**Hand-over note: desktop petrol engine, after the visit to the model-engine dealer**

The dealer sells working engines to adult hobbyists and wants one for the desk or display shelf. It is an upright, water-cooled, single-cylinder four-stroke model petrol engine that governs its own speed. Buyers pay to watch it work, so valve gear and governor must move in plain view. It is a premium product. He expects 300 a year, in small batches.

**What it has to do**
- Run indoors in an aired room at 5 to 30 °C, on pump petrol with a little two-stroke oil. Capacity no more than 3 cc.
- Run 20 minutes on one filling of petrol and water.
- Never exceed 1,800 rpm without load, with nobody touching it.
- Stop at a switch.
- Let the owner drain the water without dismantling anything, because it will stand in cold rooms.

**What it has to fit**
- His display case: 170 x 135 mm of floor and 210 mm of height, whatever position the moving parts are in.
- The post: no more than 2 kg with cells, but without liquids.
- The spark plugs he stocks: 1/4-32 UNEF, 6 mm reach.
- Ordinary AA cells, 14.5 x 50.5 mm, carried out of sight.
- Two ways of starting, clockwise seen from the front: a 2 mm cord, or his starting bit in a cordless drill. The bit has a 6 mm nose, reaching 10 mm beyond a cross pin 3 mm thick and 9 mm long.

**Who makes it**
A small precision shop with CNC and manual lathes and mills, saws, grinding, soldering and bench assembly. Its usual outside suppliers do castings, forgings, mouldings, pressings, sheet cutting, gear cutting, springs, heat treatment, plating, painting, woodwork and electronics.

---

**What the engine must carry**

1. **Capacity and gas load.** A 13 mm bore and 20 mm stroke give π/4 × 1.3² × 2.0 = 2.65 cc, under the 3 cc limit. A stock 11 x 1 O-ring suits that bore. I design for 25 bar, so the piston pushes with 2.5 × 133 mm² = 332 N. I take 1.5 N m as the peak crank torque. It goes into the flywheel, not through the gears.

2. **Flywheel.** It must carry the crank through three idle strokes. At about 6.5:1, one compression puts about 0.9 J into the gas. The air under the piston gives 0.3 J of it, the wheel 0.6 J. The two brass rims of an 82 mm wheel, 16 mm wide, hold ½ × 3.4×10⁻⁴ kg m² × 157² = 4.2 J at 1,500 rpm. A 60 mm wheel of the same width and proportions would hold (60/82)⁴ of that, 1.2 J, which is only two compressions. With the crank 47 mm above the base, the 82 mm wheel clears the wood by 6 mm.

**Governing without a throttle**

3. **Hit and miss.** A throttle would need a linkage some 50 mm across the engine, from the governor to the carburettor, and a mixture that stays right at every opening. Instead, overspeed holds the exhaust valve open, so the engine coasts and draws no charge. Each charge it does draw comes through the full 3 mm throat.

4. **Suction-opened inlet valve.** A cam-driven inlet would keep opening while the engine coasts. A light spring (0.23 N/mm × 0.9 mm = 0.21 N) yields to about 0.17 bar of suction on the 4 mm throat. With the exhaust held open that suction is missing, so the inlet stays shut.

5. **Exhaust drive.** Module 0.7 gears of 20 and 40 teeth turn the camshaft at half crank speed. The cam lifts 0.8 mm. The rocker arms are 10.5 and 5 mm, so the valve opens 0.8 × 2.1 − 0.15 lash = 1.5 mm. Tappet and pushrod stand in the open behind the plug.

6. **Governor.** Stock 32:16 bevels bring the spindle back to crank speed. Two 6 mm brass balls of about 0.9 g swing at 8.5 mm radius. Their arms lift a sleeve against 0.18 N/mm × 3 mm = 0.54 N of spring, which balances at about 1,450 rpm. The sleeve has 1.5 mm of travel and meets its upper stop at about 1,600 rpm. A forked lever then swings a pawl under a catch on the raised tappet. Both pawl clearances are set by feeler gauge: 0.15 mm below the catch and 0.35 mm off its rim.

**Keeping 25 bar in and water out**

7. **Cylinder.** A 303 stainless liner is pressed into a cast brass jacket, with water round its waist. The waist wall is 0.75 mm thick, so hoop stress is 2.5 × 6.5 / 0.75 = 22 MPa. The jacket's bore flares to 17 mm at the foot to clear the swinging rod.

8. **Head.** It sits metal on metal, with an O-ring on the liner's lip. Gas out to 17 mm diameter lifts it with 567 N, or 81 N on each of seven M2 studs (39 MPa).

9. **Piston.** It is 7075 aluminium with an FKM ring squeezed only 5%, to keep drag low. Gas pressure seats the ring.

10. **Crank.** It is pressed together from 6 mm journals, two webs and a hardened pin, so the bronze rod needs no split big end. Rod pressure on the pin is 332 / (6 × 4.8) = 11.5 MPa. Bronze bush flanges leave 0.10 mm of end play.

**Water and petrol**

11. **Radiator instead of a hopper.** The pushrod stands 15.8 mm from the cylinder's axis and the jacket reaches 12.5 mm. A hopper round the jacket would have about 2.5 mm there, before any wall. A finned radiator behind the cylinder circulates by warmth alone. The filler is on its roof and the drain at its floor.

12. **Tank below the jet.** A high tank would flood the engine at rest unless it had a shut-off. From a low one, suction lifts petrol at most 44 mm, about 320 Pa. Firing every cycle at 1,600 rpm burns 800 × 2.65 × 1.2 mg / 14 = 182 mg/min, or 0.25 ml/min. The tank holds 11 ml.

**Spark and starting**

13. **Ignition.** A bought 4.5 V module runs from three AA cells in the hollow beech base. A magnet in the timing wheel trips a Hall sensor through the brass gear guard, once per cycle, so there are no contacts to wear. A slot in the sensor's tab adjusts the timing. The cell holder is taped to a hatch in the base's right side, held by two wood screws, and slides out with the engine upright. Changed from below, the cells would need the engine turned over, and petrol could run out of the vented tank. The beech's grain runs front to back. What is left over the 72 mm opening, taken as a rail of 10 x 8 mm between feet 124 mm apart, bears a push of 100 N at 100 × 124 / 4 / (10 × 8² / 6) = 29 MPa, where beech stands about 100 MPa.

14. **Starter pulley.** It has grooves for the cord and notches for the bit's cross pin, and is screwed to the flywheel hub.

**Making 300 a year**

- **Investment cast brass, then machined:** flywheel, jacket, manifold, rocker, its post, elbow and water tees. These shapes would waste much bar. They need walls of 1.5 mm or more nearly everywhere, and stock on fitting faces.
- **Milled from C360 brass:** sump, crankcase, end plates, head, guard, cradle and radiator tanks. Inside corners take cutter radii. Dowels hold the gear centres across the joints.
- **Laser cut from C260 sheet:** covers, bracket, bands, arms and fork. Each keeps one thickness, apart from the arms' pegs, which are milled round. Small holes are drilled afterwards.
- **Turned:** crank journals, pins, valves, needle and liner. The crank pin and the valve faces are then ground, and the liner is honed.
- **Ground from sawn bar:** camshaft and governor spindle.
- **Hobbed:** timing gears.
- **Soft soldered:** tank and radiator, before any rubber goes near.
- **Routed:** beech base and its hatch, varnished.
- **Bought:** plug, boot, sensor, module, fuse, cell holder, switch, bevels, O-rings, hose, feet, screws and clips. Springs are coiled to order.

**Putting it together**

1. Screw the legs to the sump. Press the crank together round the rod and lay it in with its bushes.
2. Fit the dowelled crankcase, end plates, camshaft and bearing caps.
3. Fit tank bracket, guard and gears, then lid and sensor.
4. Fit governor, latch and tappet.
5. Pin the piston to the rod. Lower jacket and liner over it. Fit the latch's pivot pin and set the pawl's two clearances, then add the radiator.
6. Fit the head with its lapped valves, then rocker post, pushrod and rocker. Set lash and valve timing.
7. Add plug, manifold, carburettor, covers, tank and flywheel.
8. Bolt the engine to the base, wire it and close the base. Slide in the cells on their hatch, screw it down and test run.

**Check against the brief**

| Target | Verdict |
|---|---|
| 170 x 135 mm floor | Met: 150 x 120 mm; nothing overhangs the base |
| 210 mm height | Met: 191 mm on its feet with the rain cap fully open |
| 2 kg | Met: 1.8 kg |
| 3 cc | Met: 2.65 cc |
| 1,800 rpm | Not shown. By estimate the governor latches by 1,600 rpm, but a charge fired just before that adds speed, and the rims reach 1,800 rpm on ½ × 3.4×10⁻⁴ × (188.5² − 167.6²) = 1.3 J more. What one charge adds has to be worked out, then tested |
| 20 minutes running | Petrol by calculation lasts over 40; cooling to be tested |
| Running at 5 to 30 °C on petrol and oil | To be tested |
| Working parts in view | Met for valve gear and governor; the gears are guarded |
| Switch | Met: it cuts the ignition supply |
| Water drain | Missed by calculation. One screw at the tank floor opens the drain, but the 0.75 mm water gap round the liner can hold water by capillarity: 2 × 0.073 / (9,810 × 0.00075) = 0.020 m on wetted walls, of 21 mm in all. Boring the jacket wider is not enough: at 1.6 mm the gap almost meets the tee screws' holes and still holds 9 mm. The radiator's 2.4 mm tubes hold water too: 4 × 0.073 / (9,810 × 0.0024) = 0.012 m of their 14 mm. Jacket and tubes must be reshaped to drain before the engine is sold. How wide their passages must be, and how these fit between liner, tee screws and pushrod and still cool, has to be worked out |
| Plug, AA cells | Met: 1/4-32 UNEF thread, 7.3 mm deep for the 6 mm reach; three cells side by side, 43.5 x 50.5 mm, in a 48 x 67 mm holder inside the base |
| Cord and starting bit | Met: 2 mm grooves, 6.6 mm bore, 3.2 mm notches 11.6 mm across for the 9 mm pin, and 12 mm of bore beyond them for the 10 mm nose |
| 300 a year | Open: the processes suit small batches, but the shop's hours per engine must be added up |
| Premium cost | Not costed |

**Trade-offs I accept, points still open, and one hazard I don't accept**

- The loop holds only about 3.5 ml of water, so much of the heat soaks into the brass. Whether that lasts 20 minutes is open until the heat balance is calculated and a run has tested it.
- The governed speed has no adjuster; it depends on the spring. How far the spring's load may scatter under the 1,800 rpm limit must be settled before release.
- The light piston ring's sealing and life, and the crank's press fits, need testing.
- Scatter in the parts can use up the 0.10 mm of end play. Then a bush flange is skimmed at assembly.
- The flywheel's M4 set screw leaves 1.5 mm of brass to the hub's rear face.
- The lash screw has thread lock but no lock nut.
- The tank bands have no take-up, so they are soldered as well as screwed.
- There is no fuel check valve. The narrow gap at the needle must hold the primed petrol up.
- Water left in the jacket and radiator tubes can freeze in a cold room and split them. The model doesn't have the reshaped jacket and tubes yet.

design.py (build123d, millimetres) builds the pieces and their assembly, and ends with product, the parts list, where each made piece names the folder of its shop programs. Its other words: bodies: what moves as one, the first standing still; joins: how the copies of a body hold; joints: a tree, each at 0 in the pose drawn; after: joints that move first; holds_by: the pair that keeps a setting, or hand, or load; stops: copies that meet at the end of a range; loops: pins that close a linkage; couples: gears, screws, belts and cables; followers: pushed along until they touch; springs: their two ends; cables: drawn only; order: each copy with the way it comes from, and how far; show: about six seconds of the product at work; comes_out: pulls right out; slack: loose by nature, but captive; along: threaded on before the wire is fixed; pushed: stays until it is moved on; yearly: how many are made in a year; spec: the ratings, loads, sizes and flows of such a product; tolerances: datums, sizes and fits that matter, by piece. Part 1 of 4:

FILE: design.py
"""Vertical water-cooled four-stroke model engine, 2.6 cc, with a hit-and-miss governor, on a beech base.

Places on the engine count from the crank's axis under the cylinder; the flywheel faces -y.
"""
from collections import namedtuple
from math import acos, atan2, cos, degrees, hypot, pi, radians, sin, sqrt, tan

from build123d import *


UP, DOWN, LEFT, RIGHT, FRONT, REAR = (0, 0, 1), (0, 0, -1), (-1, 0, 0), (1, 0, 0), (0, -1, 0), (0, 1, 0)
ON_FLOOR = (Align.CENTER, Align.CENTER, Align.MIN)
SIDES = (-1, 1)
PLAY, TIGHT, SNUG, SOLDER_GAP = 0.04, 0.03, 0.015, 0.1  # on the diameter: running fit, press fit, press fit up to 4 mm, solder gap
PITCH = {1.6: 0.35, 2: 0.4, 2.5: 0.45, 3: 0.5, 4: 0.7, 6: 0.75, 6.35: 0.794}  # M6 fine on the switch, 1/4-32 UNEF on the plug
SEAL_T, SEAL_GAP = 0.8, 0.65  # flat rubber gaskets, free and squeezed
CLEAR = {1.6: 1.8, 2: 2.2, 2.5: 2.7, 3: 3.4}

# Base
BASE_W, BASE_L, BASE_H, BASE_EDGE_R, BASE_CORNER_R = 120, 150, 30, 8, 3
STEP_IN, STEP_H = 10, 2.5
HOLLOW_W, HOLLOW_L, HOLLOW_H = 88, 100, 24
FLOOR_W, FLOOR_L, FLOOR_T = 100, 130, 3  # bottom cover
FOOT_H, FOOT_SEAT = 8, 2.2
FEET = [(i * 49, j * 62) for i in SIDES for j in SIDES]
FLOOR_SCREWS = [(i * 22, j * 57) for i in SIDES for j in SIDES]
HATCH_Y, HATCH_L, HATCH_H, HATCH_BACK, HATCH_LIP_T, HATCH_LAP, HATCH_CORNER_R, HATCH_SEAT, HATCH_PLAY = -13, 72, 19, 34, 6, 12, 3, 2.5, 0.3  # in the right side; its back meets the cell holder
HATCH_SCREWS = [(HATCH_Y + j * (HATCH_L + HATCH_LAP) / 2, HATCH_H / 2) for j in SIDES]
SWITCH_AT, SWITCH_PANEL, SWITCH_PLATE_T, SWITCH_PIVOT, SWITCH_TILT = (-38, 32), 3.5, 1, 6.9, 12.5
LEAD_HOLE, SENSOR_HOLE = (24, 33), (29, 41)  # beside the spark module
ENGINE_X, ENGINE_Y, CRANK_HEIGHT = 6.5, 2, 47

# Bottom end
SUMP_X, SUMP_Y, SUMP_DEPTH, LEDGE = 26.5, 16, 24, 13
PEDESTAL_X, PEDESTAL_Y, CAP_H, CAP_L, CAP_SCREW_X = 11.5, 22, 5, 5.8, 8.3
LEG_T, ARCH_R, ARCH_TOP, LEG_FOOT_R, LEG_FOOT_H, LEG_FOOT_AT = 4, 23, -28, 4, 4, (28.5, 18)
LEG_SCREWS = [(i * x, z) for i in SIDES for x, z in ((21.5, -16.5), (16.5, -16.5), (21.5, -21.3))]
CASE_X, CASE_Y, CASE_TOP, SHOULDER_X, SHOULDER_R, PAD_TOP = 23.5, 13, 23, 20.7, 5, 14.5
PLATE_T, COVER_T, COVER_Y, FILLER_Z = SUMP_Y - CASE_Y, 1.2, 11.5, 6.5
PLATE_SCREWS = [(-19.5, 5.3), (-8, 17), (8, 17), (19.5, 5.3)]
COVER_SCREWS = [(j * 9, z) for j in SIDES for z in (2.2, 12.3)]
CASE_BOLT_X, CASE_BOLT_Y, CASE_BOLT_SEAT = 19.75, 3.5, -21
CASE_BOLTS = [(i * CASE_BOLT_X, j * CASE_BOLT_Y) for i in SIDES for j in SIDES]
DOWEL_D, DOWEL_SLIP_D, DOWEL_IN = 2, 2.02, 3  # dowels, tight in the case, hold the gears' centres across each joint
SUMP_DOWELS, PLATE_DOWELS = [(i * CASE_BOLT_X, 0) for i in SIDES], [(-16.5, 17.5), (20.3, 9.2)]
CRANK_ROOM_R, CRANK_ROOM_Y, WELL_X = 16, 9, 12
BUSH_D, BUSH_FLANGE_D, BUSH_FLANGE_T = 10, 13, 1.35  # the flanges leave the crank 0.1 of end play

# Crank, rod and piston
BORE, THROW, ROD_L, CRANK_POSE = 13, 10, 45, 90
JOURNAL_D, CRANK_PIN_D, WRIST_D, ROD_W, SHANK_W = 6, 5, 3, 4.8, 3.2
WEB_Y, WEB_T, WEB_R = 2.6, 5, 13
PISTON_PLAY, PISTON_CROWN, PISTON_SKIRT, PISTON_SLOT, RING_Z, RING_ROOT_D = 0.08, 8.2, 5.8, 9.4, 3, 11.1  # the ring is squeezed only 5%; the gas seats it
FRONT_JOURNAL_L, REAR_JOURNAL_L, FLAT_L, FLAT_DEPTH = 43, 31, 5, 0.4

# Cylinder and head
JACKET_D, JACKET_NECK_D, JACKET_FOOT_T, JACKET_WAIST, DECK = 25, 19, 2, 11, 41  # heights from the top of the case
JACKET_SCREWS = [(i * 9.7, j * 9.6) for i in SIDES for j in SIDES]
LINER_FOOT, LINER_TOP_D, LINER_FOOT_D, LINER_WAIST_D, LINER_LIP_D, LINER_LIP_T = 4.5, 16, 15, 14.5, 17, 1.5
LINER_SEAL_Z, LINER_GROOVE_D, RING_GROOVE_W = 7.2, 16.6, 1.3  # for O-rings of 1 mm cord
WATER_PAD_X, WATER_LOW, WATER_HIGH, WATER_BORE, WATER_SCREW, WATER_PIPE_X, TEE_FLANGE_T = 13, 36, 55, 2.2, 4.8, 20.5, 1.5
GLAND_D, GLAND_H, LINER_SUNK = 14.6, 0.8, 0.05  # the head's O-ring lies on the liner's lip, behind a rim that keeps the flame off
HEAD_H, HEAD_BEVEL, HEAD_PAD_H, BOSS_H, STUD_R, STUD_IN = 12, 0.6, 11, 0.8, 10, 4.5
HEAD_Z = CASE_TOP + DECK  # metal on metal: the nuts stay tight, and the jacket cools the head
STUD_ANGLES = (-30, 30, 80, 130, 180, 230, 280)  # the first two also hold the rocker post
PORT_PAD_X, PLUG_PAD_X, PORT_Y, PORT_Z, PORT_D, PLUG_D = 16, 14, 4.4, 6, 2.8, 6.35
CHAMBER_H, THROAT_D, SEAT_W = 2, 4, 0.5
VALVE_X, VALVE_Y, STEM_D, GUIDE_TOP, RETAINER_Z, CLIP_Z, STEM_TOP, VALVE_TRAVEL = -0.5, 3.3, 2, 15, 17.7, 18.6, 19.8, 1.8
CLIP_GROOVE_D, CLIP_T = 1.5, 0.4  # DIN 6799

# Valve gear
GEAR_M, PINION_TEETH, WHEEL_TEETH, GEAR_Y, GEAR_W, BACKLASH = 0.7, 20, 40, 29.6, 4, 0.06
CAM_X, CAMSHAFT_D, CAMSHAFT_FRONT = 15, 4, -31.5
CAM_Z = sqrt((GEAR_M * (PINION_TEETH + WHEEL_TEETH) / 2) ** 2 - CAM_X**2)
CAM_BASE_R, CAM_NOSE_R, CAM_LIFT, CAM_HALF_ANGLE, CAM_W, CAM_LEAD_IN, CAM_ROOM_R = 3.2, 2.2, 0.8, 68, 4, 0.3, 4.6
PUSHROD_Y = 4.9  # just behind the plug
CAM_L = CASE_Y - 0.1 - (PUSHROD_Y - CAM_W / 2)
TAPPET_D, TAPPET_Z, TAPPET_SHOULDER = 3, CAM_Z + CAM_BASE_R, 44
TAPPET_FLATS, TAPPET_FLATS_L = 2.5, 2.6  # for a spanner, just above the guide
TAPPET_GUIDE_D, TAPPET_GUIDE_SPIGOT_D, TAPPET_GUIDE_Z, TAPPET_GUIDE_L = 4.5, 4, 19.5, 21.5
CATCH_D, CATCH_Z, CATCH_T, PUSHROD_Z = 5, 46, 2.2, 51.2
PUSHROD_D, TIP_R, CUP_BORE = 1.5, 1, 2.6  # the rod stands loose between the round tips of the tappet and the lash screw
ROCKER_X, ROCKER_Z, ROCKER_FRONT, ROCKER_REAR, LASH, CUP_FLOOR = 10, 85.2, -2.9, 1.5, 0.15, 82.2
POST_FRONT, POST_REAR, POST_BASE_T = -2, PUSHROD_Y + ROCKER_FRONT - 0.2, 1.7
GUARD_Y, GUARD_H, GUARD_FLOOR, GUARD_R, GUARD_LID_T, GUARD_SEAT = 27, 7.5, 2, 18, 1, 26
PINION_HUB_D, PINION_HUB_L, PINION_SCREW_IN, WHEEL_HUB_D, WHEEL_HUB_L = 10, 7, 2.5, 8, GEAR_Y - SUMP_Y - 0.1
MESH_ANGLE = degrees(atan2(CAM_Z, CAM_X))
PINION_SPIN, WHEEL_SPIN = MESH_ANGLE + 7 * 360 / PINION_TEETH, MESH_ANGLE + 8.5 * 360 / WHEEL_TEETH
EXHAUST_PEAK = 252 - CRANK_POSE  # the crank's turn to full lift: the valve opens 40 degrees before the bottom and shuts 5 after the top
CAM_SPIN = EXHAUST_PEAK / 2 - 90
MAGNET_R, SENSOR_ANGLE, SENSOR_REACH, SPARK_ADVANCE = 10.5, -17, 2.5, 10  # the sensor trips SENSOR_REACH before the magnet's middle arrives
MAGNET_ANGLE = SENSOR_ANGLE - degrees(SENSOR_REACH / MAGNET_R) + (CRANK_POSE + SPARK_ADVANCE) / 2 - WHEEL_SPIN

# Governor; heights on the spindle count from the crank
GOV_Y, SPINDLE_D, SPINDLE_COLLAR_D, SPINDLE_FOOT, SPINDLE_TOP = -22.5, 2, 2.9, 20.7, 65.5
BEVEL_M, BEVEL_TEETH, BEVEL_PINION_TEETH, BEVEL_FACE = 0.5, 32, 16, 2.5
STAND_W, STAND_H, COLUMN_FOOT, COLUMN_TOP = 6, 5, 27.1, 37.4
STAND_SCREWS, STAND_DOWEL_Y = (-5.5, 9.5), -10.5  # the dowel and the tappet guide locate the stand
SLEEVE_Z, SLEEVE_TOP, SLEEVE_TRAVEL, FORK_Z, FINGER_Z = 38.2, 56, 1.5, 41.5, 49.6
YOKE_W, YOKE_R, YOKE_Z, YOKE_CROWN, YOKE_TOP, BARREL_SPIGOT_D, SPRING_SEAT = 6, 8.5, 50.8, 54.3, 57, 4.8, 62.5
PIVOT_D, LEVER_T, BALL_D, BALL_RISE, BALL_FLAT, ARM_W = 2, 2, 6, 7.5, 2.6, 1.6
PEG_D, PEG_L = 1.4, 3  # the arm's round end, soldered into the ball
CROSSHEAD_D, CROSSHEAD_W, CROSSHEAD_T, CROSSHEAD_BORE, CROSS_PIN_D, CROSS_PIN_L, CROSS_PIN_R = 8.2, 5.4, 2.5, 4, 0.8, 6, 3.8
SLEEVE_BORE, LATCH_MARGIN, PAWL_GAP = SPINDLE_D + 0.05, 0.15, 0.35  # set by feeler: the pawl passes so far under the raised catch, and rests so far off its rim
LEVER_AT, FORK_R, FORK_WALL, FORK_T, FORK_TAIL, FORK_SCREW_Y = (0.5, 30.5), 3.7, 1.6, 4, 7.5, 10.5

# Flywheel and pulley; lengths count forward from the hub's rear end
FLYWHEEL_Y, FLYWHEEL_L, FLYWHEEL_D, RIM_D, RIM_TIGHT, RIM_INSIDE_D, RIM_W = -23, 23.5, 82, 74, 0.09, 66.5, 16
HUB_D, REAR_HUB_D, SPOKE_Z, SPOKE_T, SPOKES, HUB_SCREW_Z, HUB_SCREW_ANGLE = 24, 21, 15, 4, 6, 3.5, 143
PULLEY_D, PULLEY_L, PULLEY_FLANGE_T, PULLEY_SCREW_R, PULLEY_ANGLE = 15.5, 16, 1.8, 9.8, 18

# Manifold, carburettor, tank and radiator
PIPE_D, PIPE_X, INTAKE_D, INTAKE_L, MANIFOLD_BOSS_D, MANIFOLD_SEAT = 6.6, -20.7, 8.4, 29.2, 5, 4.2
SPIGOT_D, SPIGOT_L, SOCKET_D, SOCKET_L, MANIFOLD_GASKET_T = 4.5, 1.7, 4.6, 1.5, 0.5
STACK_H, STACK_TOP_D, FLAP_PIN, FLAP_TAIL_T, FLAP_SLOT, FLAP_OPEN = 27, 8.6, (-6, -1.3), 1.6, 1.9, 55
CARB_X, CARB_Y, CARB_PAD, CARB_FLANGE_T, CARB_SCREW, CARB_H, CARB_NECK_D, CARB_THROAT_D = -35.3, -26, 4, 1.5, 5.5, 8, 4.8, 3
JET_D, JET_SEAT, NEEDLE_COLLAR_H, NEEDLE_COLLAR_BORE, NEEDLE_KNOB_Z, NEEDLE_KNOB_D, NEEDLE_KNOB_H = 0.8, -1.8, 1.9, 2.1, 8.7, 4.4, 1.8
BARB_D, BARB_BORE, BARB_L, BARB_SPIGOT_D = 2.2, 1, 5.5, 2.4
TANK_X, TANK_Y, TANK_Z, TANK_D, TANK_WALL, TANK_L, TANK_END_T, TANK_TILT = -38.8, 10, 35.3, 24, 1, 32, 1, 15
NECK_D, NECK_H, OUTLET_Y = 7, 4, 3
BAND_W, BAND_T, BAND_Y, BAND_SCREW_Z, BAND_LEG = 3.6, 0.5, (20.3, 31.7), -9.5, 11.5
BRACKET_T, CRADLE_L, CRADLE_SCREWS = 2, 16, [(i * 9.5, -12) for i in SIDES]
ELBOW_D, ELBOW_X, ELBOW_H = 6, 35.5, 7.5
RADIATOR_W, RADIATOR_T, RADIATOR_Y, TROUGH_H, TROUGH_WALL, TROUGH_R, HEADER_T = 50, 8, 20, 6, 1.5, 2, 1
DRAIN_X, DRAIN_Z, DRAIN_BOSS_L = -15, -0.4, 3.5  # at the floor of the lower tank, facing back
TUBE_D, TUBE_WALL, TUBE_L, TUBE_PITCH, TUBES, TUBE_Y = 3, 0.3, 14, 8.4, 6, 4
FINS, FIN_PITCH, FIN_T = 9, 1.2, 0.2


def aim(at, way=UP, spin=0):
    """A place whose z axis points along way, turned by spin about it."""
    return Plane(at, x_dir=REAR if way in (LEFT, RIGHT) else RIGHT, z_dir=way).location * Rot(Z=spin)


def revolved(*points):
    """A turned shape from its (radius, height) corners."""
    with BuildPart() as shape:
        with BuildSketch(Plane.XZ):
            Polygon(*points, align=None)
        revolve(axis=Axis.Z)
    return shape.part


def ring(outside, inside, length):
    return revolved((inside / 2, 0), (outside / 2, 0), (outside / 2, length), (inside / 2, length))


def domed(r, length):
    """A rod whose upper end is a half ball."""
    with BuildPart() as pin:
        with BuildSketch(Plane.XZ):
            with BuildLine():
                Polyline((0, length), (0, 0), (r, 0), (r, length - r))
                RadiusArc((r, length - r), (0, length), -r)
            make_face()
        revolve(axis=Axis.Z)
    return pin.part


def rod(d, length, at=(0, 0, 0), way=UP, mode=Mode.ADD):
    """Adds a cylinder to the piece in hand."""
    with Locations(aim(at, way)):
        Cylinder(d / 2, length, align=ON_FLOOR, mode=mode)


def block(xs, ys, zs, mode=Mode.ADD):
    """Adds a box between these limits to the piece in hand."""
    with Locations([(sum(xs) / 2, sum(ys) / 2, sum(zs) / 2)]):
        Box(*(abs(b - a) for a, b in (xs, ys, zs)), mode=mode)


class Drill(namedtuple("Drill", "at way d depth how through", defaults=("drill", False))):
    """A hole from a point on a face; how is drill, flat, ream or tap."""

    @property
    def pilot(self):
        """Diameter and depth of the drill that goes first."""
        if self.how == "tap":
            return round((self.d - PITCH[self.d]) * 20) / 20, self.depth + 1.5 * PITCH[self.d] + 0.05
        return (round(self.d - 0.2, 1), self.depth + 0.6) if self.how == "ream" else (self.d, self.depth)


def drill(holes):
    """Cuts the holes from the piece in hand; blind ones end in the drill's point."""
    for hole in holes:
        r, (d, depth) = hole.d / 2, hole.pilot
        if hole.through or hole.how == "flat":
            end = [(r, hole.depth), (0, hole.depth)]
        else:
            end = [*([(r, hole.depth), (d / 2, hole.depth)] if d < hole.d else []), (d / 2, depth), (0, depth + 0.3 * d)]
        add(aim(hole.at, hole.way) * revolved((0, 0), (r, 0), *end), mode=Mode.SUBTRACT)


def through(points, z, d, depth, how="drill"):
    """Holes straight down through a flat, from height z."""
    return [Drill((x, y, z), DOWN, d, depth, how, True) for x, y in points]


# ---------------------------------------------------------------- base

LEG_BOLTS = [(ENGINE_X + i * LEG_FOOT_AT[0], ENGINE_Y + j * LEG_FOOT_AT[1]) for i in SIDES for j in SIDES]
BASE_HOLES = [
    *through(LEG_BOLTS, BASE_H, CLEAR[3], BASE_H - HOLLOW_H),
    *[Drill((*at, BASE_H), DOWN, d, BASE_H - HOLLOW_H, through=True) for at, d in ((SWITCH_AT, 6.2), (LEAD_HOLE, 4), (SENSOR_HOLE, 2))],  # the leads fill their holes
    *[Drill((x, y, 0), UP, 2.1, 12) for x, y in FEET + FLOOR_SCREWS],
    *[Drill((BASE_W / 2 - HATCH_LIP_T, y, z), LEFT, 2.1, 11) for y, z in HATCH_SCREWS],
]


def make_base():
    with BuildPart() as base:
        Box(BASE_W, BASE_L, BASE_H - STEP_H, align=ON_FLOOR)
        fillet(base.edges().group_by(Axis.Z)[-1], BASE_EDGE_R)
        with BuildSketch():
            RectangleRounded(BASE_W, BASE_L, BASE_CORNER_R)
        extrude(amount=BASE_H, mode=Mode.INTERSECT)
        Box(BASE_W - 2 * STEP_IN, BASE_L - 2 * STEP_IN, BASE_H, align=ON_FLOOR)
        with BuildSketch():
            RectangleRounded(HOLLOW_W, HOLLOW_L, 8)
        extrude(amount=HOLLOW_H, mode=Mode.SUBTRACT)
        with BuildSketch(Plane.XY.offset(HOLLOW_H)), Locations(SWITCH_AT):  # thins the top for the switch
            RectangleRounded(11, 20, 4.5)
        extrude(amount=BASE_H - HOLLOW_H - SWITCH_PANEL, mode=Mode.SUBTRACT)
        block((HATCH_BACK, BASE_W / 2), (HATCH_Y - HATCH_L / 2, HATCH_Y + HATCH_L / 2), (0, HATCH_H), Mode.SUBTRACT)  # the cells slide out here
        with BuildSketch(Plane.YZ.offset(BASE_W / 2 - HATCH_LIP_T)), Locations((HATCH_Y, 0)):
            RectangleRounded(HATCH_L + 2 * HATCH_LAP, 2 * HATCH_H, HATCH_CORNER_R)
        extrude(amount=HATCH_LIP_T, mode=Mode.SUBTRACT)
        drill(BASE_HOLES)
    return base.part


HATCH_HOLES = [
    *[Drill((BASE_W / 2, y, z), LEFT, 6, HATCH_SEAT, "flat") for y, z in HATCH_SCREWS],  # sinks the screw heads
    *[Drill((BASE_W / 2, y, z), LEFT, CLEAR[3], HATCH_LIP_T, through=True) for y, z in HATCH_SCREWS],
]


def make_hatch():
    """The cell holder is taped to its back and comes out with it."""
    half, top = HATCH_L / 2 - HATCH_PLAY, HATCH_H - HATCH_PLAY
    with BuildPart() as hatch:
        with BuildSketch(Plane.YZ.offset(BASE_W / 2 - HATCH_LIP_T)), Locations((HATCH_Y, 0)):
            RectangleRounded(2 * (half + HATCH_LAP), 2 * top, HATCH_CORNER_R)
        extrude(amount=HATCH_LIP_T)
        block((HATCH_BACK, BASE_W / 2), (HATCH_Y - half, HATCH_Y + half), (0, top))
        split(bisect_by=Plane.XY.offset(HATCH_PLAY))
        drill(HATCH_HOLES)
    return hatch.part


def make_bottom_cover():
    with BuildPart() as cover:
        with BuildSketch() as outline:
            Rectangle(FLOOR_W, FLOOR_L)
            chamfer(outline.vertices(), 18)
        extrude(amount=FLOOR_T)
        drill(through(FLOOR_SCREWS, FLOOR_T, CLEAR[3], FLOOR_T))
    return cover.part


def make_switch_plate():
    with BuildPart() as plate:
        with BuildSketch() as outline:
            Circle(6.5)
            with Locations((0, -9)):
                Rectangle(6, 12)
            fillet(outline.vertices().filter_by_position(Axis.Y, -16, -1), 1)
            Circle(3.1, mode=Mode.SUBTRACT)
        extrude(amount=SWITCH_PLATE_T)
    return plate.part


# ---------------------------------------------------------------- legs and case

LEG_HOLES = [
    *[Drill((x, -SUMP_Y, z), REAR, CLEAR[2], LEG_T, through=True) for x, z in LEG_SCREWS],
    *[Drill((i * 16.7, -SUMP_Y, -30.7), REAR, 1.6, LEG_T, through=True) for i in SIDES],
    *[Drill((i * LEG_FOOT_AT[0], -LEG_FOOT_AT[1], -CRANK_HEIGHT), UP, 3, LEG_FOOT_H, "tap", True) for i in SIDES],
]

def make_leg():
    (foot_x, foot_y), sole = LEG_FOOT_AT, -CRANK_HEIGHT
    with BuildPart() as leg:
        with BuildSketch(Plane.XZ.offset(SUMP_Y)):
            half = [(SUMP_X, -LEDGE), (SUMP_X, sole + 13), (foot_x + LEG_FOOT_R, sole + LEG_FOOT_H), (foot_x + LEG_FOOT_R, sole)]
            Polygon(*half, *[(-x, z) for x, z in reversed(half)], align=None)
            with Locations((0, ARCH_TOP - ARCH_R)):
                Circle(ARCH_R, mode=Mode.SUBTRACT)
        extrude(amount=-LEG_T)
        for i in SIDES:
            rod(2 * LEG_FOOT_R, LEG_FOOT_H, (i * foot_x, -foot_y, sole))
            block((i * foot_x - LEG_FOOT_R, i * foot_x + LEG_FOOT_R), (-foot_y, -SUMP_Y), (sole, sole + LEG_FOOT_H))
        drill(LEG_HOLES)
    return leg.part


CAP_SCREWS = [(i * CAP_SCREW_X, j * (PEDESTAL_Y - CAP_L / 2)) for i in SIDES for j in SIDES]
SUMP_HOLES = [
    *[Drill((x, y, 0), DOWN, 2.5, 5.8, "tap") for x, y in CAP_SCREWS],
    *[Drill((x, y, 0), DOWN, DOWEL_SLIP_D, DOWEL_IN + 0.5, "ream") for x, y in SUMP_DOWELS],
    *[Drill((x, y, -SUMP_DEPTH), UP, 5, SUMP_DEPTH + CASE_BOLT_SEAT, "flat") for x, y in CASE_BOLTS],
    *[Drill((x, y, -SUMP_DEPTH), UP, CLEAR[2.5], SUMP_DEPTH, through=True) for x, y in CASE_BOLTS],
    *[Drill((x, j * (SUMP_Y - LEG_T), z), (0, -j, 0), 2, 4.7, "tap") for x, z in LEG_SCREWS for j in SIDES],
]


def make_sump():
    with BuildPart() as sump:
        with BuildSketch() as plan:
            Rectangle(2 * SUMP_X, 2 * SUMP_Y)
            Rectangle(2 * PEDESTAL_X, 2 * PEDESTAL_Y)
            fillet([v for v in plan.vertices() if abs(v.X) < SUMP_X - 1 and abs(v.Y) < PEDESTAL_Y - 1], 2.2)
        extrude(amount=-LEDGE)
        block((-SUMP_X, SUMP_X), (LEG_T - SUMP_Y, SUMP_Y - LEG_T), (-SUMP_DEPTH, 0))
        for half, depth in ((CRANK_ROOM_R, LEDGE), (WELL_X, CRANK_ROOM_R)):  # the oil well narrows between the leg screws
            with BuildSketch():
                RectangleRounded(2 * half, 2 * CRANK_ROOM_Y, 3.2)
            extrude(amount=-depth, mode=Mode.SUBTRACT)
        rod(BUSH_D, 2 * PEDESTAL_Y, (0, -PEDESTAL_Y, 0), REAR, Mode.SUBTRACT)
        drill(SUMP_HOLES)
    return sump.part


CAP_HOLES = [Drill((i * CAP_SCREW_X, CAP_H, CAP_L / 2), FRONT, CLEAR[2.5], CAP_H, through=True) for i in SIDES]


def make_bearing_cap():
    with BuildPart() as cap:
        with BuildSketch():
            Rectangle(2 * PEDESTAL_X, CAP_H, align=(Align.CENTER, Align.MIN))
            Circle(BUSH_D / 2 + 2.2)
            split(bisect_by=Plane.ZX)
            Circle(BUSH_D / 2, mode=Mode.SUBTRACT)
        extrude(amount=CAP_L)
        drill(CAP_HOLES)
    return cap.part


BUSH_L = BUSH_FLANGE_T + PEDESTAL_Y - CRANK_ROOM_Y
BUSH_OIL_HOLE = [Drill((0, (BUSH_D + SNUG) / 2, BUSH_FLANGE_T + 2), FRONT, 1.5, BUSH_D / 2 - 2, through=True)]

def make_main_bush():  # its cap nips it
    r, seat = JOURNAL_D / 2, (BUSH_D + SNUG) / 2
    with BuildPart() as bush:
        add(revolved((r + 0.3, 0), (BUSH_FLANGE_D / 2, 0), (BUSH_FLANGE_D / 2, BUSH_FLANGE_T), (seat, BUSH_FLANGE_T),
                     (seat, BUSH_L - 0.3), (seat - 0.3, BUSH_L), (r, BUSH_L), (r, 0.3)))
        drill(BUSH_OIL_HOLE)
    return bush.part


def case_outline():
    with BuildSketch() as outline:
        Polygon((-CASE_X, 0), (CASE_X, 0), (SHOULDER_X, CASE_TOP), (-SHOULDER_X, CASE_TOP), align=None)
        fillet(outline.vertices().group_by(Axis.Y)[-1], SHOULDER_R)
    return outline.sketch


CASE_HOLES = [
    *[Drill((x, j * CASE_Y, z), (0, -j, 0), 2, 3.7, "tap") for x, z in PLATE_SCREWS for j in SIDES],
    *[Drill((x, y, CASE_TOP), DOWN, 2, 3.7, "tap") for x, y in JACKET_SCREWS],
    *through([(CAM_X, y) for y in STAND_SCREWS], CASE_TOP, 2, 4, "tap"),
    *through([(CAM_X, STAND_DOWEL_Y)], CASE_TOP, DOWEL_D, 4, "ream"),
    *through([(CAM_X, PUSHROD_Y)], CASE_TOP, TAPPET_GUIDE_SPIGOT_D, 4.5, "ream"),
    *[Drill((x, j * CASE_Y, z), (0, -j, 0), DOWEL_D, DOWEL_IN + 0.2, "ream") for x, z in PLATE_DOWELS for j in SIDES],
    *[Drill((x, y, 0), UP, DOWEL_D, DOWEL_IN + 0.2, "ream") for x, y in SUMP_DOWELS],
    *[Drill((x, y, 0), UP, 2.5, 4.7, "tap") for x, y in CASE_BOLTS],
    *[Drill((i * CASE_X, y, z), (-i, 0, 0), 1.6, 3.4, "tap") for i in SIDES for y, z in COVER_SCREWS],
    *[Drill((i * CASE_X, 0, FILLER_Z + 0.8), (-i, 0, 0), 4, 12, through=True) for i in SIDES],  # oil and inspection holes
]


def make_crankcase():  # sump, end plates and covers go on with liquid sealant
    with BuildPart() as case:
        with BuildSketch(Plane.XZ):
            add(case_outline())
            Rectangle(2 * CASE_X, PAD_TOP, align=(Align.CENTER, Align.MIN))
            Circle(CRANK_ROOM_R, mode=Mode.SUBTRACT)
            with Locations((CAM_X - 1.5, CAM_Z - 1.5)):
                SlotCenterToCenter(hypot(3, 3), 2 * CAM_ROOM_R, rotation=45, mode=Mode.SUBTRACT)
        extrude(amount=CASE_Y, both=True)
        rod(JACKET_NECK_D, CASE_TOP, mode=Mode.SUBTRACT)
        drill(CASE_HOLES)
    return case.part


PLATE_HOLES = [
    *through(PLATE_SCREWS, PLATE_T, CLEAR[2], PLATE_T),
    *through([(CAM_X, CAM_Z)], PLATE_T, CAMSHAFT_D, PLATE_T, "ream"),
    *through(PLATE_DOWELS, PLATE_T, DOWEL_SLIP_D, PLATE_T, "ream"),
    *through([(-3.8, 11)], PLATE_T, 2, PLATE_T),  # breather
]


def make_end_plate():
    with BuildPart() as plate:
        with BuildSketch():
            add(case_outline())
            Circle((BUSH_D + PLAY) / 2, mode=Mode.SUBTRACT)  # closes on the main bush
        extrude(amount=PLATE_T)
        drill(PLATE_HOLES)
    return plate.part


def make_side_cover():
    with BuildPart() as cover:
        with BuildSketch(), Locations((0, PAD_TOP / 2)):
            RectangleRounded(2 * COVER_Y, PAD_TOP, 1)
        extrude(amount=COVER_T)
        drill(through(COVER_SCREWS, COVER_T, CLEAR[1.6], COVER_T))
    return cover.part


def make_filler_cover():
    with BuildPart() as cover:
        add(make_side_cover())
        drill(through([(0, FILLER_Z)], COVER_T, ELBOW_D + SOLDER_GAP, COVER_T))
    return cover.part


def elbow(d, run, rise):
    """A pipe that comes along x to the origin, and rises from there."""
    with BuildPart() as pipe:
        Sphere(d / 2)  # a tight bend, so that two straight drillings meet in it
        rod(d, abs(run), way=RIGHT if run > 0 else LEFT)
        rod(d, rise)
    return pipe.part


ELBOW_HOLES = [Drill((CASE_X - ELBOW_X, 0, 0), RIGHT, 3.3, ELBOW_X - CASE_X), Drill((0, 0, ELBOW_H), DOWN, 4, ELBOW_H - 1.1, "tap")]


def filler_elbow_casting():
    return elbow(ELBOW_D, CASE_X - ELBOW_X, ELBOW_H)


def make_filler_elbow():
    with BuildPart() as pipe:
        add(filler_elbow_casting())
        drill(ELBOW_HOLES)
    return pipe.part


CAP_THREAD_L, CAP_RELIEF, CAP_RIBS, CAP_RIB_R, CAP_TOP, CAP_VENT = 5.2, 1.2, 7, 4.4, 4.3, 1.2


def filler_cap_blank(r=CAP_RIB_R + 0.1, top=CAP_TOP):
    return revolved((CAP_VENT / 2, -CAP_THREAD_L), (1.5, -CAP_THREAD_L), (2, 0.5 - CAP_THREAD_L), (2, -CAP_RELIEF), (1.5, -CAP_RELIEF), (1.5, 0), (r, 0), (r, top), (CAP_VENT / 2, top))


def make_filler_cap():
    with BuildPart() as cap:
        add(filler_cap_blank(CAP_RIB_R - 0.7, CAP_TOP - 0.5))
        with BuildSketch(), PolarLocations(CAP_RIB_R - 1.1, CAP_RIBS):
            SlotOverall(2.2, 1)
        extrude(amount=CAP_TOP)
    return cap.part


# ---------------------------------------------------------------- crank, rod and piston

def stepped_shaft(d, length, seat):
    """A running shaft whose stretch seat = (from, to) is a press fit."""
    run, grip, (a, b) = (d - PLAY) / 2, (d + (TIGHT if d > 4 else SNUG)) / 2, seat
    start = [(grip - 0.2, 0), (grip, 0.2)] if a == 0 else [(run - 0.2, 0), (run, 0.2), (run, a), (grip, a + 0.3)]
    end = [(grip, b - 0.2), (grip - 0.2, b)] if b == length else [(grip, b - 0.3), (run, b), (run, length - 0.2), (run - 0.2, length)]
    return revolved((0, 0), *start, *end, (0, length))


def flatted(shaft, d, *places):
    """The shaft with flats for set screws on its +x side."""
    with BuildPart() as cut:
        add(shaft)
        for z in places:
            block((d / 2 - FLAT_DEPTH, d), (-d, d), (z - FLAT_L / 2, z + FLAT_L / 2), Mode.SUBTRACT)
    return cut.part


FLYWHEEL_FLAT, PINION_GROOVE, PINION_GROOVE_W = -FLYWHEEL_Y + HUB_SCREW_Z - WEB_Y, GEAR_Y - PINION_HUB_L + PINION_SCREW_IN - WEB_Y, 2.6


def make_front_journal():
    return flatted(stepped_shaft(JOURNAL_D, FRONT_JOURNAL_L, (0, WEB_T)), JOURNAL_D, FLYWHEEL_FLAT)


def make_rear_journal():
    """The pinion's set screw bites in the groove at any angle: the valve is timed there, once the crank is pressed and trued."""
    with BuildPart() as journal:
        add(stepped_shaft(JOURNAL_D, REAR_JOURNAL_L, (0, WEB_T)))
        add(Pos(0, 0, PINION_GROOVE - PINION_GROOVE_W / 2) * ring(JOURNAL_D, JOURNAL_D - 2 * FLAT_DEPTH, PINION_GROOVE_W), mode=Mode.SUBTRACT)
    return journal.part


WEB_HOLES = through([(0, 0)], WEB_T, JOURNAL_D, WEB_T, "ream") + through([(0, THROW)], WEB_T, CRANK_PIN_D, WEB_T, "ream")


def make_crank_web():
    with BuildPart() as web:
        with BuildSketch() as outline:
            Circle(WEB_R)
            split(bisect_by=Plane.XZ)  # the counterweight
            with Locations((0, THROW / 2)):
                SlotCenterToCenter(THROW, 9.6, rotation=90)
            fillet([v for v in outline.vertices() if abs(v.Y) < 0.1 and abs(v.X) < WEB_R - 1], 3.2)
        extrude(amount=WEB_T)
        drill(WEB_HOLES)
    return web.part


BIG_END_D, CRANK_PIN_L = CRANK_PIN_D + 1, 2 * (WEB_Y + WEB_T)


def make_crank_pin(stock=0):
    """Hardened and ground. The rod runs on the middle; both ends are pressed into the webs."""
    end, mid = (CRANK_PIN_D + TIGHT) / 2, (BIG_END_D - PLAY) / 2
    half = [(0, 0), (end - 0.2, 0), (end + stock, 0.2 + stock), (end + stock, WEB_T), (mid + stock, WEB_T)]
    return revolved(*half, *[(r, CRANK_PIN_L - z) for r, z in reversed(half)])


ROD_HOLES = through([(0, 0)], ROD_W / 2, BIG_END_D, ROD_W, "ream") + through([(0, ROD_L)], ROD_W / 2, WRIST_D, ROD_W, "ream")
ROD_OIL_HOLES = [Drill((0, -BIG_END_D / 2 - 1.5, 0), REAR, 1, 2, through=True), Drill((0, ROD_L + WRIST_D / 2 + 1.3, 0), FRONT, 1, 2, through=True)]


def make_connecting_rod():
    with BuildPart() as link:
        with BuildSketch() as eyes:
            Circle(BIG_END_D / 2 + 1.5)
            with Locations((0, ROD_L)):
                Circle(WRIST_D / 2 + 1.3)
        extrude(amount=ROD_W / 2, both=True)
        with BuildSketch() as outline:
            add(eyes.sketch)
            Rectangle(SHANK_W, ROD_L, align=(Align.CENTER, Align.MIN))
            fillet([v for v in outline.vertices() if abs(abs(v.X) - SHANK_W / 2) < 0.01], 3.2)
        extrude(amount=SHANK_W / 2, both=True)
        drill(ROD_HOLES + ROD_OIL_HOLES)
    return link.part


PISTON_HOLES = [Drill((0, -BORE / 2, 0), REAR, WRIST_D, BORE, "ream", True)]


def piston_blank():
    r, root, top, half = (BORE - PISTON_PLAY) / 2, RING_ROOT_D / 2, PISTON_CROWN, RING_GROOVE_W / 2
    return revolved((0, -PISTON_SKIRT), (r - 0.3, -PISTON_SKIRT), (r, 0.3 - PISTON_SKIRT), (r, RING_Z - half), (root, RING_Z - half), (root, RING_Z + half),
                    (r, RING_Z + half), (r, top - 0.3), (r - 0.3, top), (0, top))


def make_piston():
    with BuildPart() as piston:
        add(piston_blank())
        with BuildSketch(Plane.XY.offset(-PISTON_SKIRT)):
            RectangleRounded(9.4, ROD_W + 0.8, 2.1)
        extrude(amount=PISTON_SLOT, mode=Mode.SUBTRACT)
        drill(PISTON_HOLES)
    return piston.part


WRIST_L = BORE - 1


def make_wrist_pin():  # its seat is knurled
    return stepped_shaft(WRIST_D, WRIST_L, (0, 3))


# ---------------------------------------------------------------- cylinder and head

STUDS = [polar(STUD_R, angle) for angle in STUD_ANGLES]
WATER_PORTS = [(-1, WATER_LOW - CASE_TOP), (1, WATER_HIGH - CASE_TOP)]
JACKET_SPIGOT_L, DECK_BEVEL, LIP_SEAT = 1.5, 0.3, DECK - GLAND_H - LINER_LIP_T
JACKET_MOUTH_D, JACKET_MOUTH_L = 17, 3  # the bore flares at its foot, where the rod swings closest
WATER_FLOOR, WATER_ROOF = (z + i * WATER_BORE / 2 for i, z in WATER_PORTS)  # the water space ends at its ports, so it vents and drains
JACKET_HOLES = [
    *[Drill((x, y, DECK), DOWN, 2, STUD_IN + 0.7, "tap") for x, y in STUDS],
    *[Drill((x, y, 0), UP, CLEAR[2], JACKET_FOOT_T, through=True) for x, y in JACKET_SCREWS],
    *[Drill((i * WATER_PAD_X, 0, z), (-i, 0, 0), WATER_BORE, 5.5, through=True) for i, z in WATER_PORTS],
    *[Drill((i * WATER_PAD_X, 0, z + j * WATER_SCREW), (-i, 0, 0), 1.6, 3.1, "tap") for i, z in WATER_PORTS for j in SIDES],
]


def jacket_casting(stock=0):
    neck, body = JACKET_NECK_D / 2, JACKET_D / 2
    with BuildPart() as jacket:
        with BuildSketch(Plane.XZ) as half:
            Polygon((0, 0), (neck + 1.5, 0), (neck + 1.5, JACKET_FOOT_T), (neck, JACKET_FOOT_T), (neck, JACKET_WAIST - 1), (body - 0.5, JACKET_WAIST), (body, JACKET_WAIST + 0.5),
                    (body, DECK + stock), (0, DECK + stock), align=None)
            fillet(half.vertices().filter_by_position(Axis.X, neck - 0.1, neck + 0.1), 0.8)
        revolve(axis=Axis.Z)
        rod(JACKET_NECK_D - PLAY + 2 * stock, JACKET_SPIGOT_L + stock, way=DOWN)
        with BuildSketch(Plane.XY.offset(-stock)):
            RectangleRounded(2 * JACKET_SCREWS[-1][0] + 4.4, 2 * JACKET_SCREWS[-1][1] + 4.4, 2.2)
        extrude(amount=JACKET_FOOT_T + stock)
        for i, z in WATER_PORTS:
            with BuildSketch(Plane.YZ), Locations((0, z)):
                SlotCenterToCenter(2 * WATER_SCREW, 4.6, rotation=90)
            extrude(amount=i * (WATER_PAD_X + stock))
    return jacket.part


def jacket_bore():
    top, foot, lip = LINER_TOP_D / 2, LINER_FOOT_D / 2, LINER_LIP_D / 2 + 0.05
    return revolved((0, -JACKET_SPIGOT_L), (JACKET_MOUTH_D / 2, -JACKET_SPIGOT_L), (foot, JACKET_MOUTH_L - JACKET_SPIGOT_L), (foot, WATER_FLOOR - 1),
                    (top, WATER_FLOOR), (top, LIP_SEAT), (lip, LIP_SEAT), (lip, DECK), (0, DECK))


def make_jacket():
    with BuildPart() as jacket:
        add(jacket_casting())
        chamfer(jacket.edges().group_by(Axis.Z)[-1], DECK_BEVEL)
        add(jacket_bore(), mode=Mode.SUBTRACT)
        rod(LINER_GROOVE_D, RING_GROOVE_W, (0, 0, LINER_SEAL_Z - RING_GROOVE_W / 2), mode=Mode.SUBTRACT)
        drill(JACKET_HOLES)
    return jacket.part


LINER_L = DECK - LINER_SUNK - LINER_FOOT


def make_liner(stock=0):  # honed; the water stands round its waist
    r, foot, waist, top, lip = BORE / 2, (LINER_FOOT_D - PLAY) / 2, LINER_WAIST_D / 2, (LINER_TOP_D + TIGHT) / 2, LINER_LIP_D / 2
    low, high, seat = (z - LINER_FOOT for z in (WATER_FLOOR, WATER_ROOF, LIP_SEAT))
    return revolved((r + 0.3, 0), (foot - 0.2, 0), (foot, 0.5), (foot, low - 1), (waist, low - 0.5), (waist, high - 0.5), (top, high + 0.5), (top, seat), (lip, seat),
                    (lip, seat + LINER_LIP_T), (GLAND_D / 2, seat + LINER_LIP_T), (GLAND_D / 2, LINER_L), (r - stock, LINER_L), (r - stock, 0.9))


VALVES = [(VALVE_X, j * VALVE_Y) for j in SIDES]  # inlet, exhaust
HEAD_HOLES = [
    *[Drill((x, y, 0), UP, CLEAR[2], HEAD_H + BOSS_H, through=True) for x, y in STUDS],
    *[Drill((x, y, CHAMBER_H), UP, THROAT_D, PORT_Z + 1.6 - CHAMBER_H, "flat") for x, y in VALVES],
    *[Drill((x, y, PORT_Z + 1.6), UP, STEM_D, GUIDE_TOP - PORT_Z - 1.6, "ream", True) for x, y in VALVES],
    Drill((4.4, 0, CHAMBER_H), UP, 3.5, PORT_Z - CHAMBER_H),  # leads the flame from the plug
    *[Drill((-PORT_PAD_X, j * PORT_Y, PORT_Z), RIGHT, SOCKET_D, SOCKET_L, "flat") for j in SIDES],
    *[Drill((-PORT_PAD_X, j * PORT_Y, PORT_Z), RIGHT, PORT_D, PORT_PAD_X + VALVE_X - 0.5) for j in SIDES],
    Drill((-PORT_PAD_X, 0, PORT_Z), RIGHT, 2, 3.4, "tap"),
    Drill((PLUG_PAD_X, 0, PORT_Z), LEFT, PLUG_D, 7.3, "tap"),  # 1/4-32 UNEF spark plug
]


def make_head():
    r = JACKET_D / 2
    with BuildPart() as head:
        add(revolved((0, 0), (r, 0), (r, HEAD_H - HEAD_BEVEL), (r - HEAD_BEVEL * tan(radians(30)), HEAD_H), (0, HEAD_H)))
        block((-PORT_PAD_X, 0), (-8, 8), (0, HEAD_PAD_H))
        block((0, PLUG_PAD_X), (-4.2, 4.2), (0, HEAD_PAD_H))
        for x, y in STUDS:
            rod(3.6, BOSS_H, (x, y, HEAD_H))
        for x, y in VALVES:
            rod(3.2, GUIDE_TOP - HEAD_H, (x, y, HEAD_H))
        rod(BORE, CHAMBER_H, mode=Mode.SUBTRACT)
        with Locations([(x, y, CHAMBER_H) for x, y in VALVES]):  # 45 degree seats
            Cone(THROAT_D / 2 + SEAT_W, THROAT_D / 2, SEAT_W, align=ON_FLOOR, mode=Mode.SUBTRACT)
        drill(HEAD_HOLES)
    return head.part


VALVE_RIM, VALVE_STEM_R = THROAT_D / 2 + SEAT_W + 0.1, (STEM_D - PLAY) / 2
VALVE_FACE = [(VALVE_RIM, CHAMBER_H - 0.1), (VALVE_STEM_R, CHAMBER_H - 0.1 + VALVE_RIM - VALVE_STEM_R)]

def make_valve(stock=0):  # its face is ground, and lapped into its seat at assembly
    stem, groove = VALVE_STEM_R, CLIP_GROOVE_D / 2
    return revolved((0, CHAMBER_H - 0.6), (VALVE_RIM, CHAMBER_H - 0.6), *[(r, z + stock) for r, z in VALVE_FACE], (stem, CLIP_Z), (groove, CLIP_Z),
                    (groove, CLIP_Z + CLIP_T + 0.05), (stem, CLIP_Z + CLIP_T + 0.05), (stem, STEM_TOP - 0.2), (stem - 0.2, STEM_TOP), (0, STEM_TOP))


RETAINER_H, RETAINER_NOSE = 1.6, RETAINER_Z - GUIDE_TOP - VALVE_TRAVEL
RETAINER_HOLES = [Drill((0, 0, RETAINER_H), DOWN, 4.4, RETAINER_Z + RETAINER_H - CLIP_Z, "flat"), *through([(0, 0)], RETAINER_H, STEM_D + 0.1, RETAINER_H + RETAINER_NOSE)]


def make_retainer():
    with BuildPart() as retainer:
        rod(5.6, RETAINER_H)
        rod(3.2, RETAINER_NOSE, way=DOWN)
        drill(RETAINER_HOLES)
    return retainer.part


Spring = namedtuple("Spring", "wire outer coils free fitted")
INLET_SPRING = Spring(0.3, 4, 6, 6.6, RETAINER_Z - HEAD_H)
EXHAUST_SPRING = Spring(0.4, 4.3, 4, 7.8, RETAINER_Z - HEAD_H)
GOVERNOR_SPRING = Spring(0.25, 3.1, 8, 9.5, SPRING_SEAT - SLEEVE_TOP)
NEEDLE_SPRING = Spring(0.3, 3, 4, 4.8, NEEDLE_KNOB_Z - CARB_H / 2 - NEEDLE_COLLAR_H)


def make_spring(spring):  # the room that the fitted coil fills
    return ring(spring.outer, spring.outer - 2 * spring.wire, spring.fitted)


# ---------------------------------------------------------------- valve gear

POST_Z = HEAD_Z + HEAD_H + BOSS_H
POST_HOLES = [*through(STUDS[:2], POST_BASE_T, CLEAR[2], POST_BASE_T), Drill((ROCKER_X, POST_REAR, ROCKER_Z - POST_Z), FRONT, PIVOT_D, POST_REAR - POST_FRONT, "ream", True)]


def rocker_post_casting():
    with BuildPart() as post:
        with BuildSketch(), Locations((STUDS[0][0], 0)):
            SlotCenterToCenter(2 * STUDS[1][1], 4.4, rotation=90)
        extrude(amount=POST_BASE_T)
        with BuildSketch(Plane.XZ.offset(-POST_REAR)):
            with Locations((ROCKER_X, ROCKER_Z - POST_Z)):
                Circle(2.4)
            with Locations((ROCKER_X - 0.3, 0)):
                Rectangle(3.6, ROCKER_Z - POST_Z, align=(Align.CENTER, Align.MIN))
        extrude(amount=POST_REAR - POST_FRONT)
    return post.part

def make_rocker_post():
    with BuildPart() as post:
        add(rocker_post_casting())
        drill(POST_HOLES)
    return post.part


ROCKER_BORE, ROCKER_END_TOP = 2.5, 3.4
ROCKER_HOLES = [Drill((0, ROCKER_FRONT, 0), REAR, ROCKER_BORE, ROCKER_REAR - ROCKER_FRONT, "ream", True), Drill((CAM_X - ROCKER_X, 0, ROCKER_END_TOP), DOWN, 2, ROCKER_END_TOP, "tap", True)]


def rocker_casting():
    tip_x, tip_z, end_x = VALVE_X - ROCKER_X, HEAD_Z + STEM_TOP + LASH - ROCKER_Z, CAM_X - ROCKER_X
    with BuildPart() as rocker:
        with BuildSketch(Plane.XZ):
            with BuildLine():
                ThreePointArc((tip_x, 0.8), (-2, 3.3), (end_x - 1, 2.2))
                Polyline((end_x - 1, 2.2), (end_x - 1, 0.4), (-1, 0))
                ThreePointArc((-1, 0), (-5.5, 0.8), (tip_x, -0.6))
                Line((tip_x, -0.6), (tip_x, 0.8))
            make_face()
        extrude(amount=1, both=True)
        with BuildSketch(Plane.XZ.offset(-1)), Locations((tip_x, tip_z + 1.3)):
            Circle(1.3)
            Rectangle(2.6, 1.4, align=(Align.CENTER, Align.MIN))
        extrude(amount=PUSHROD_Y - VALVE_Y + 2)
        rod(4.8, ROCKER_REAR - ROCKER_FRONT, (0, ROCKER_FRONT, 0), REAR)
        rod(4.2, ROCKER_END_TOP, (end_x, 0, 0))
    return rocker.part


def make_rocker():
    with BuildPart() as rocker:
        add(rocker_casting())
        drill(ROCKER_HOLES)
    return rocker.part


def make_rocker_pin():  # its seat is knurled
    tip, run, seat, head = (PIVOT_D + SNUG) / 2, (ROCKER_BORE - PLAY) / 2, POST_REAR - POST_FRONT, PUSHROD_Y + ROCKER_REAR + 0.2 - POST_FRONT
    return revolved((0, 0), (tip - 0.2, 0), (tip, 0.2), (tip, seat), (run, seat), (run, head), (1.9, head), (1.9, head + 0.8), (0, head + 0.8))


def make_tappet_guide():  # its spigot is bonded in the case, and the stand slips over it
    r, spigot, outside, shoulder = TAPPET_D / 2, (TAPPET_GUIDE_SPIGOT_D - PLAY) / 2, (TAPPET_GUIDE_D - PLAY) / 2, CASE_TOP - TAPPET_GUIDE_Z
    return revolved((r, 0), (spigot, 0), (spigot, shoulder), (outside, shoulder), (outside, TAPPET_GUIDE_L - 0.3), (outside - 0.3, TAPPET_GUIDE_L), (r, TAPPET_GUIDE_L))


TAPPET_L, TAPPET_BODY_L = PUSHROD_Z - TAPPET_Z, TAPPET_SHOULDER - TAPPET_Z
TAPPET_THREAD = (TAPPET_BODY_L + 1.2, TAPPET_L)


def make_tappet():  # its round-tipped M2 end carries the catch; two flats hold it while the catch is set and locked
    r = (TAPPET_D - PLAY) / 2
    with BuildPart() as tappet:
        add(revolved((0, 0), (r - 0.1, 0), (r, 0.1), (r, TAPPET_BODY_L - 0.3), (r - 0.3, TAPPET_BODY_L), (0, TAPPET_BODY_L)))
        add(domed(TIP_R, TAPPET_L))
        for i in SIDES:
            block((i * TAPPET_FLATS / 2, i * TAPPET_D), (-r, r), (TAPPET_BODY_L - TAPPET_FLATS_L, TAPPET_BODY_L), Mode.SUBTRACT)
    return tappet.part


CATCH_HOLES = [Drill((0, 0, 0), UP, 2, CATCH_T, "tap", True)]


def make_catch():  # a knurled nut for the governor's pawl, screwed to its height and locked
    with BuildPart() as catch:
        rod(CATCH_D, CATCH_T)
        drill(CATCH_HOLES)
    return catch.part


PUSHROD_L, CUP_T, CUP_RIM = CUP_FLOOR - PUSHROD_Z, 1.5, 1.3


def make_pushrod():
    return revolved((0, 0), (PUSHROD_D / 2, 0), (PUSHROD_D / 2, PUSHROD_L), (0, PUSHROD_L))


CUP_HOLES = [Drill((0, 0, CUP_RIM), DOWN, CUP_BORE, CUP_RIM, "flat"), *through([(0, 0)], 0, PUSHROD_D + 0.05, CUP_T)]


def make_pushrod_cup():
    with BuildPart() as cup:
        add(revolved((0, -CUP_T), (1.5, -CUP_T), (1.9, 0.4 - CUP_T), (1.9, CUP_RIM), (0, CUP_RIM)))
        drill(CUP_HOLES)
    return cup.part


CAMSHAFT_L = GEAR_Y + GEAR_W - CAMSHAFT_FRONT
CAM_PIN_Z = (CAM_W + CAM_L) / 2
WHEEL_SCREW_Z = 9  # from the teeth
CAMSHAFT_FLATS = (2, GEAR_Y - WHEEL_SCREW_Z - CAMSHAFT_FRONT)
CAMSHAFT_HOLES = [Drill((*polar(CAMSHAFT_D / 2, CAM_SPIN + WHEEL_SPIN), PUSHROD_Y - CAM_W / 2 + CAM_PIN_Z - CAMSHAFT_FRONT), (*polar(-1, CAM_SPIN + WHEEL_SPIN), 0), 1.05, CAMSHAFT_D, through=True)]


def make_camshaft():
    """The cross pin's hole times the cam to the wheel's flat."""
    with BuildPart() as shaft:
        rod(CAMSHAFT_D - PLAY, CAMSHAFT_L)
        chamfer(shaft.edges().filter_by(GeomType.CIRCLE), 0.2)
        drill(CAMSHAFT_HOLES)
    return flatted(shaft.part, CAMSHAFT_D, *CAMSHAFT_FLATS)


CAM_HUB_D = 6
CAM_HOLES = [*through([(0, 0)], CAM_L, CAMSHAFT_D, CAM_L, "ream"), Drill((CAM_HUB_D / 2, 0, CAM_PIN_Z), LEFT, 1.05, CAM_HUB_D, through=True)]


def make_cam():  # three-arc lobe for a flat tappet
    nose, c = CAM_BASE_R + CAM_LIFT - CAM_NOSE_R, cos(radians(CAM_HALF_ANGLE))
    flank = (CAM_BASE_R**2 - CAM_NOSE_R**2 + nose**2 - 2 * CAM_BASE_R * nose * c) / (2 * (CAM_BASE_R - CAM_NOSE_R - nose * c))
    start, centre = polar(CAM_BASE_R, CAM_HALF_ANGLE), Vector(polar(CAM_BASE_R - flank, CAM_HALF_ANGLE))
    end = centre + (Vector(nose, 0) - centre).normalized() * flank
    with BuildPart() as cam:
        with BuildSketch():
            with BuildLine():
                RadiusArc(start, end, flank)
                mirror(about=Plane.XZ)
                ThreePointArc(end, (CAM_BASE_R + CAM_LIFT, 0), (end.X, -end.Y))
                ThreePointArc(start, (-CAM_BASE_R, 0), (start[0], -start[1]))
            make_face()
        extrude(amount=CAM_W)
        rod(CAM_HUB_D, CAM_L)
        Cone(CAMSHAFT_D / 2 + CAM_LEAD_IN, CAMSHAFT_D / 2, CAM_LEAD_IN, align=ON_FLOOR, mode=Mode.SUBTRACT)
        drill(CAM_HOLES)
    return cam.part


def tooth_flank(module, teeth, root):
    """(radius, half angle in degrees) up one side of a 20 degree involute tooth."""
    r, involute = module * teeth / 2, lambda a: tan(a) - a
    base = r * cos(radians(20))
    half = (pi * module / 2 - BACKLASH) / (2 * r) + involute(radians(20))
    radii = [r + module * k for k in (-root, -0.55, 0, 0.5, 1)]
    return [(at, degrees(half - involute(acos(min(base / at, 1))))) for at in radii]


def gear_blank(teeth, hub_d, hub_l, bore):
    tip = GEAR_M * (teeth / 2 + 1)
    return revolved((bore / 2, -GEAR_W), (tip, -GEAR_W), (tip, 0), (hub_d / 2, 0), (hub_d / 2, hub_l), (bore / 2, hub_l))
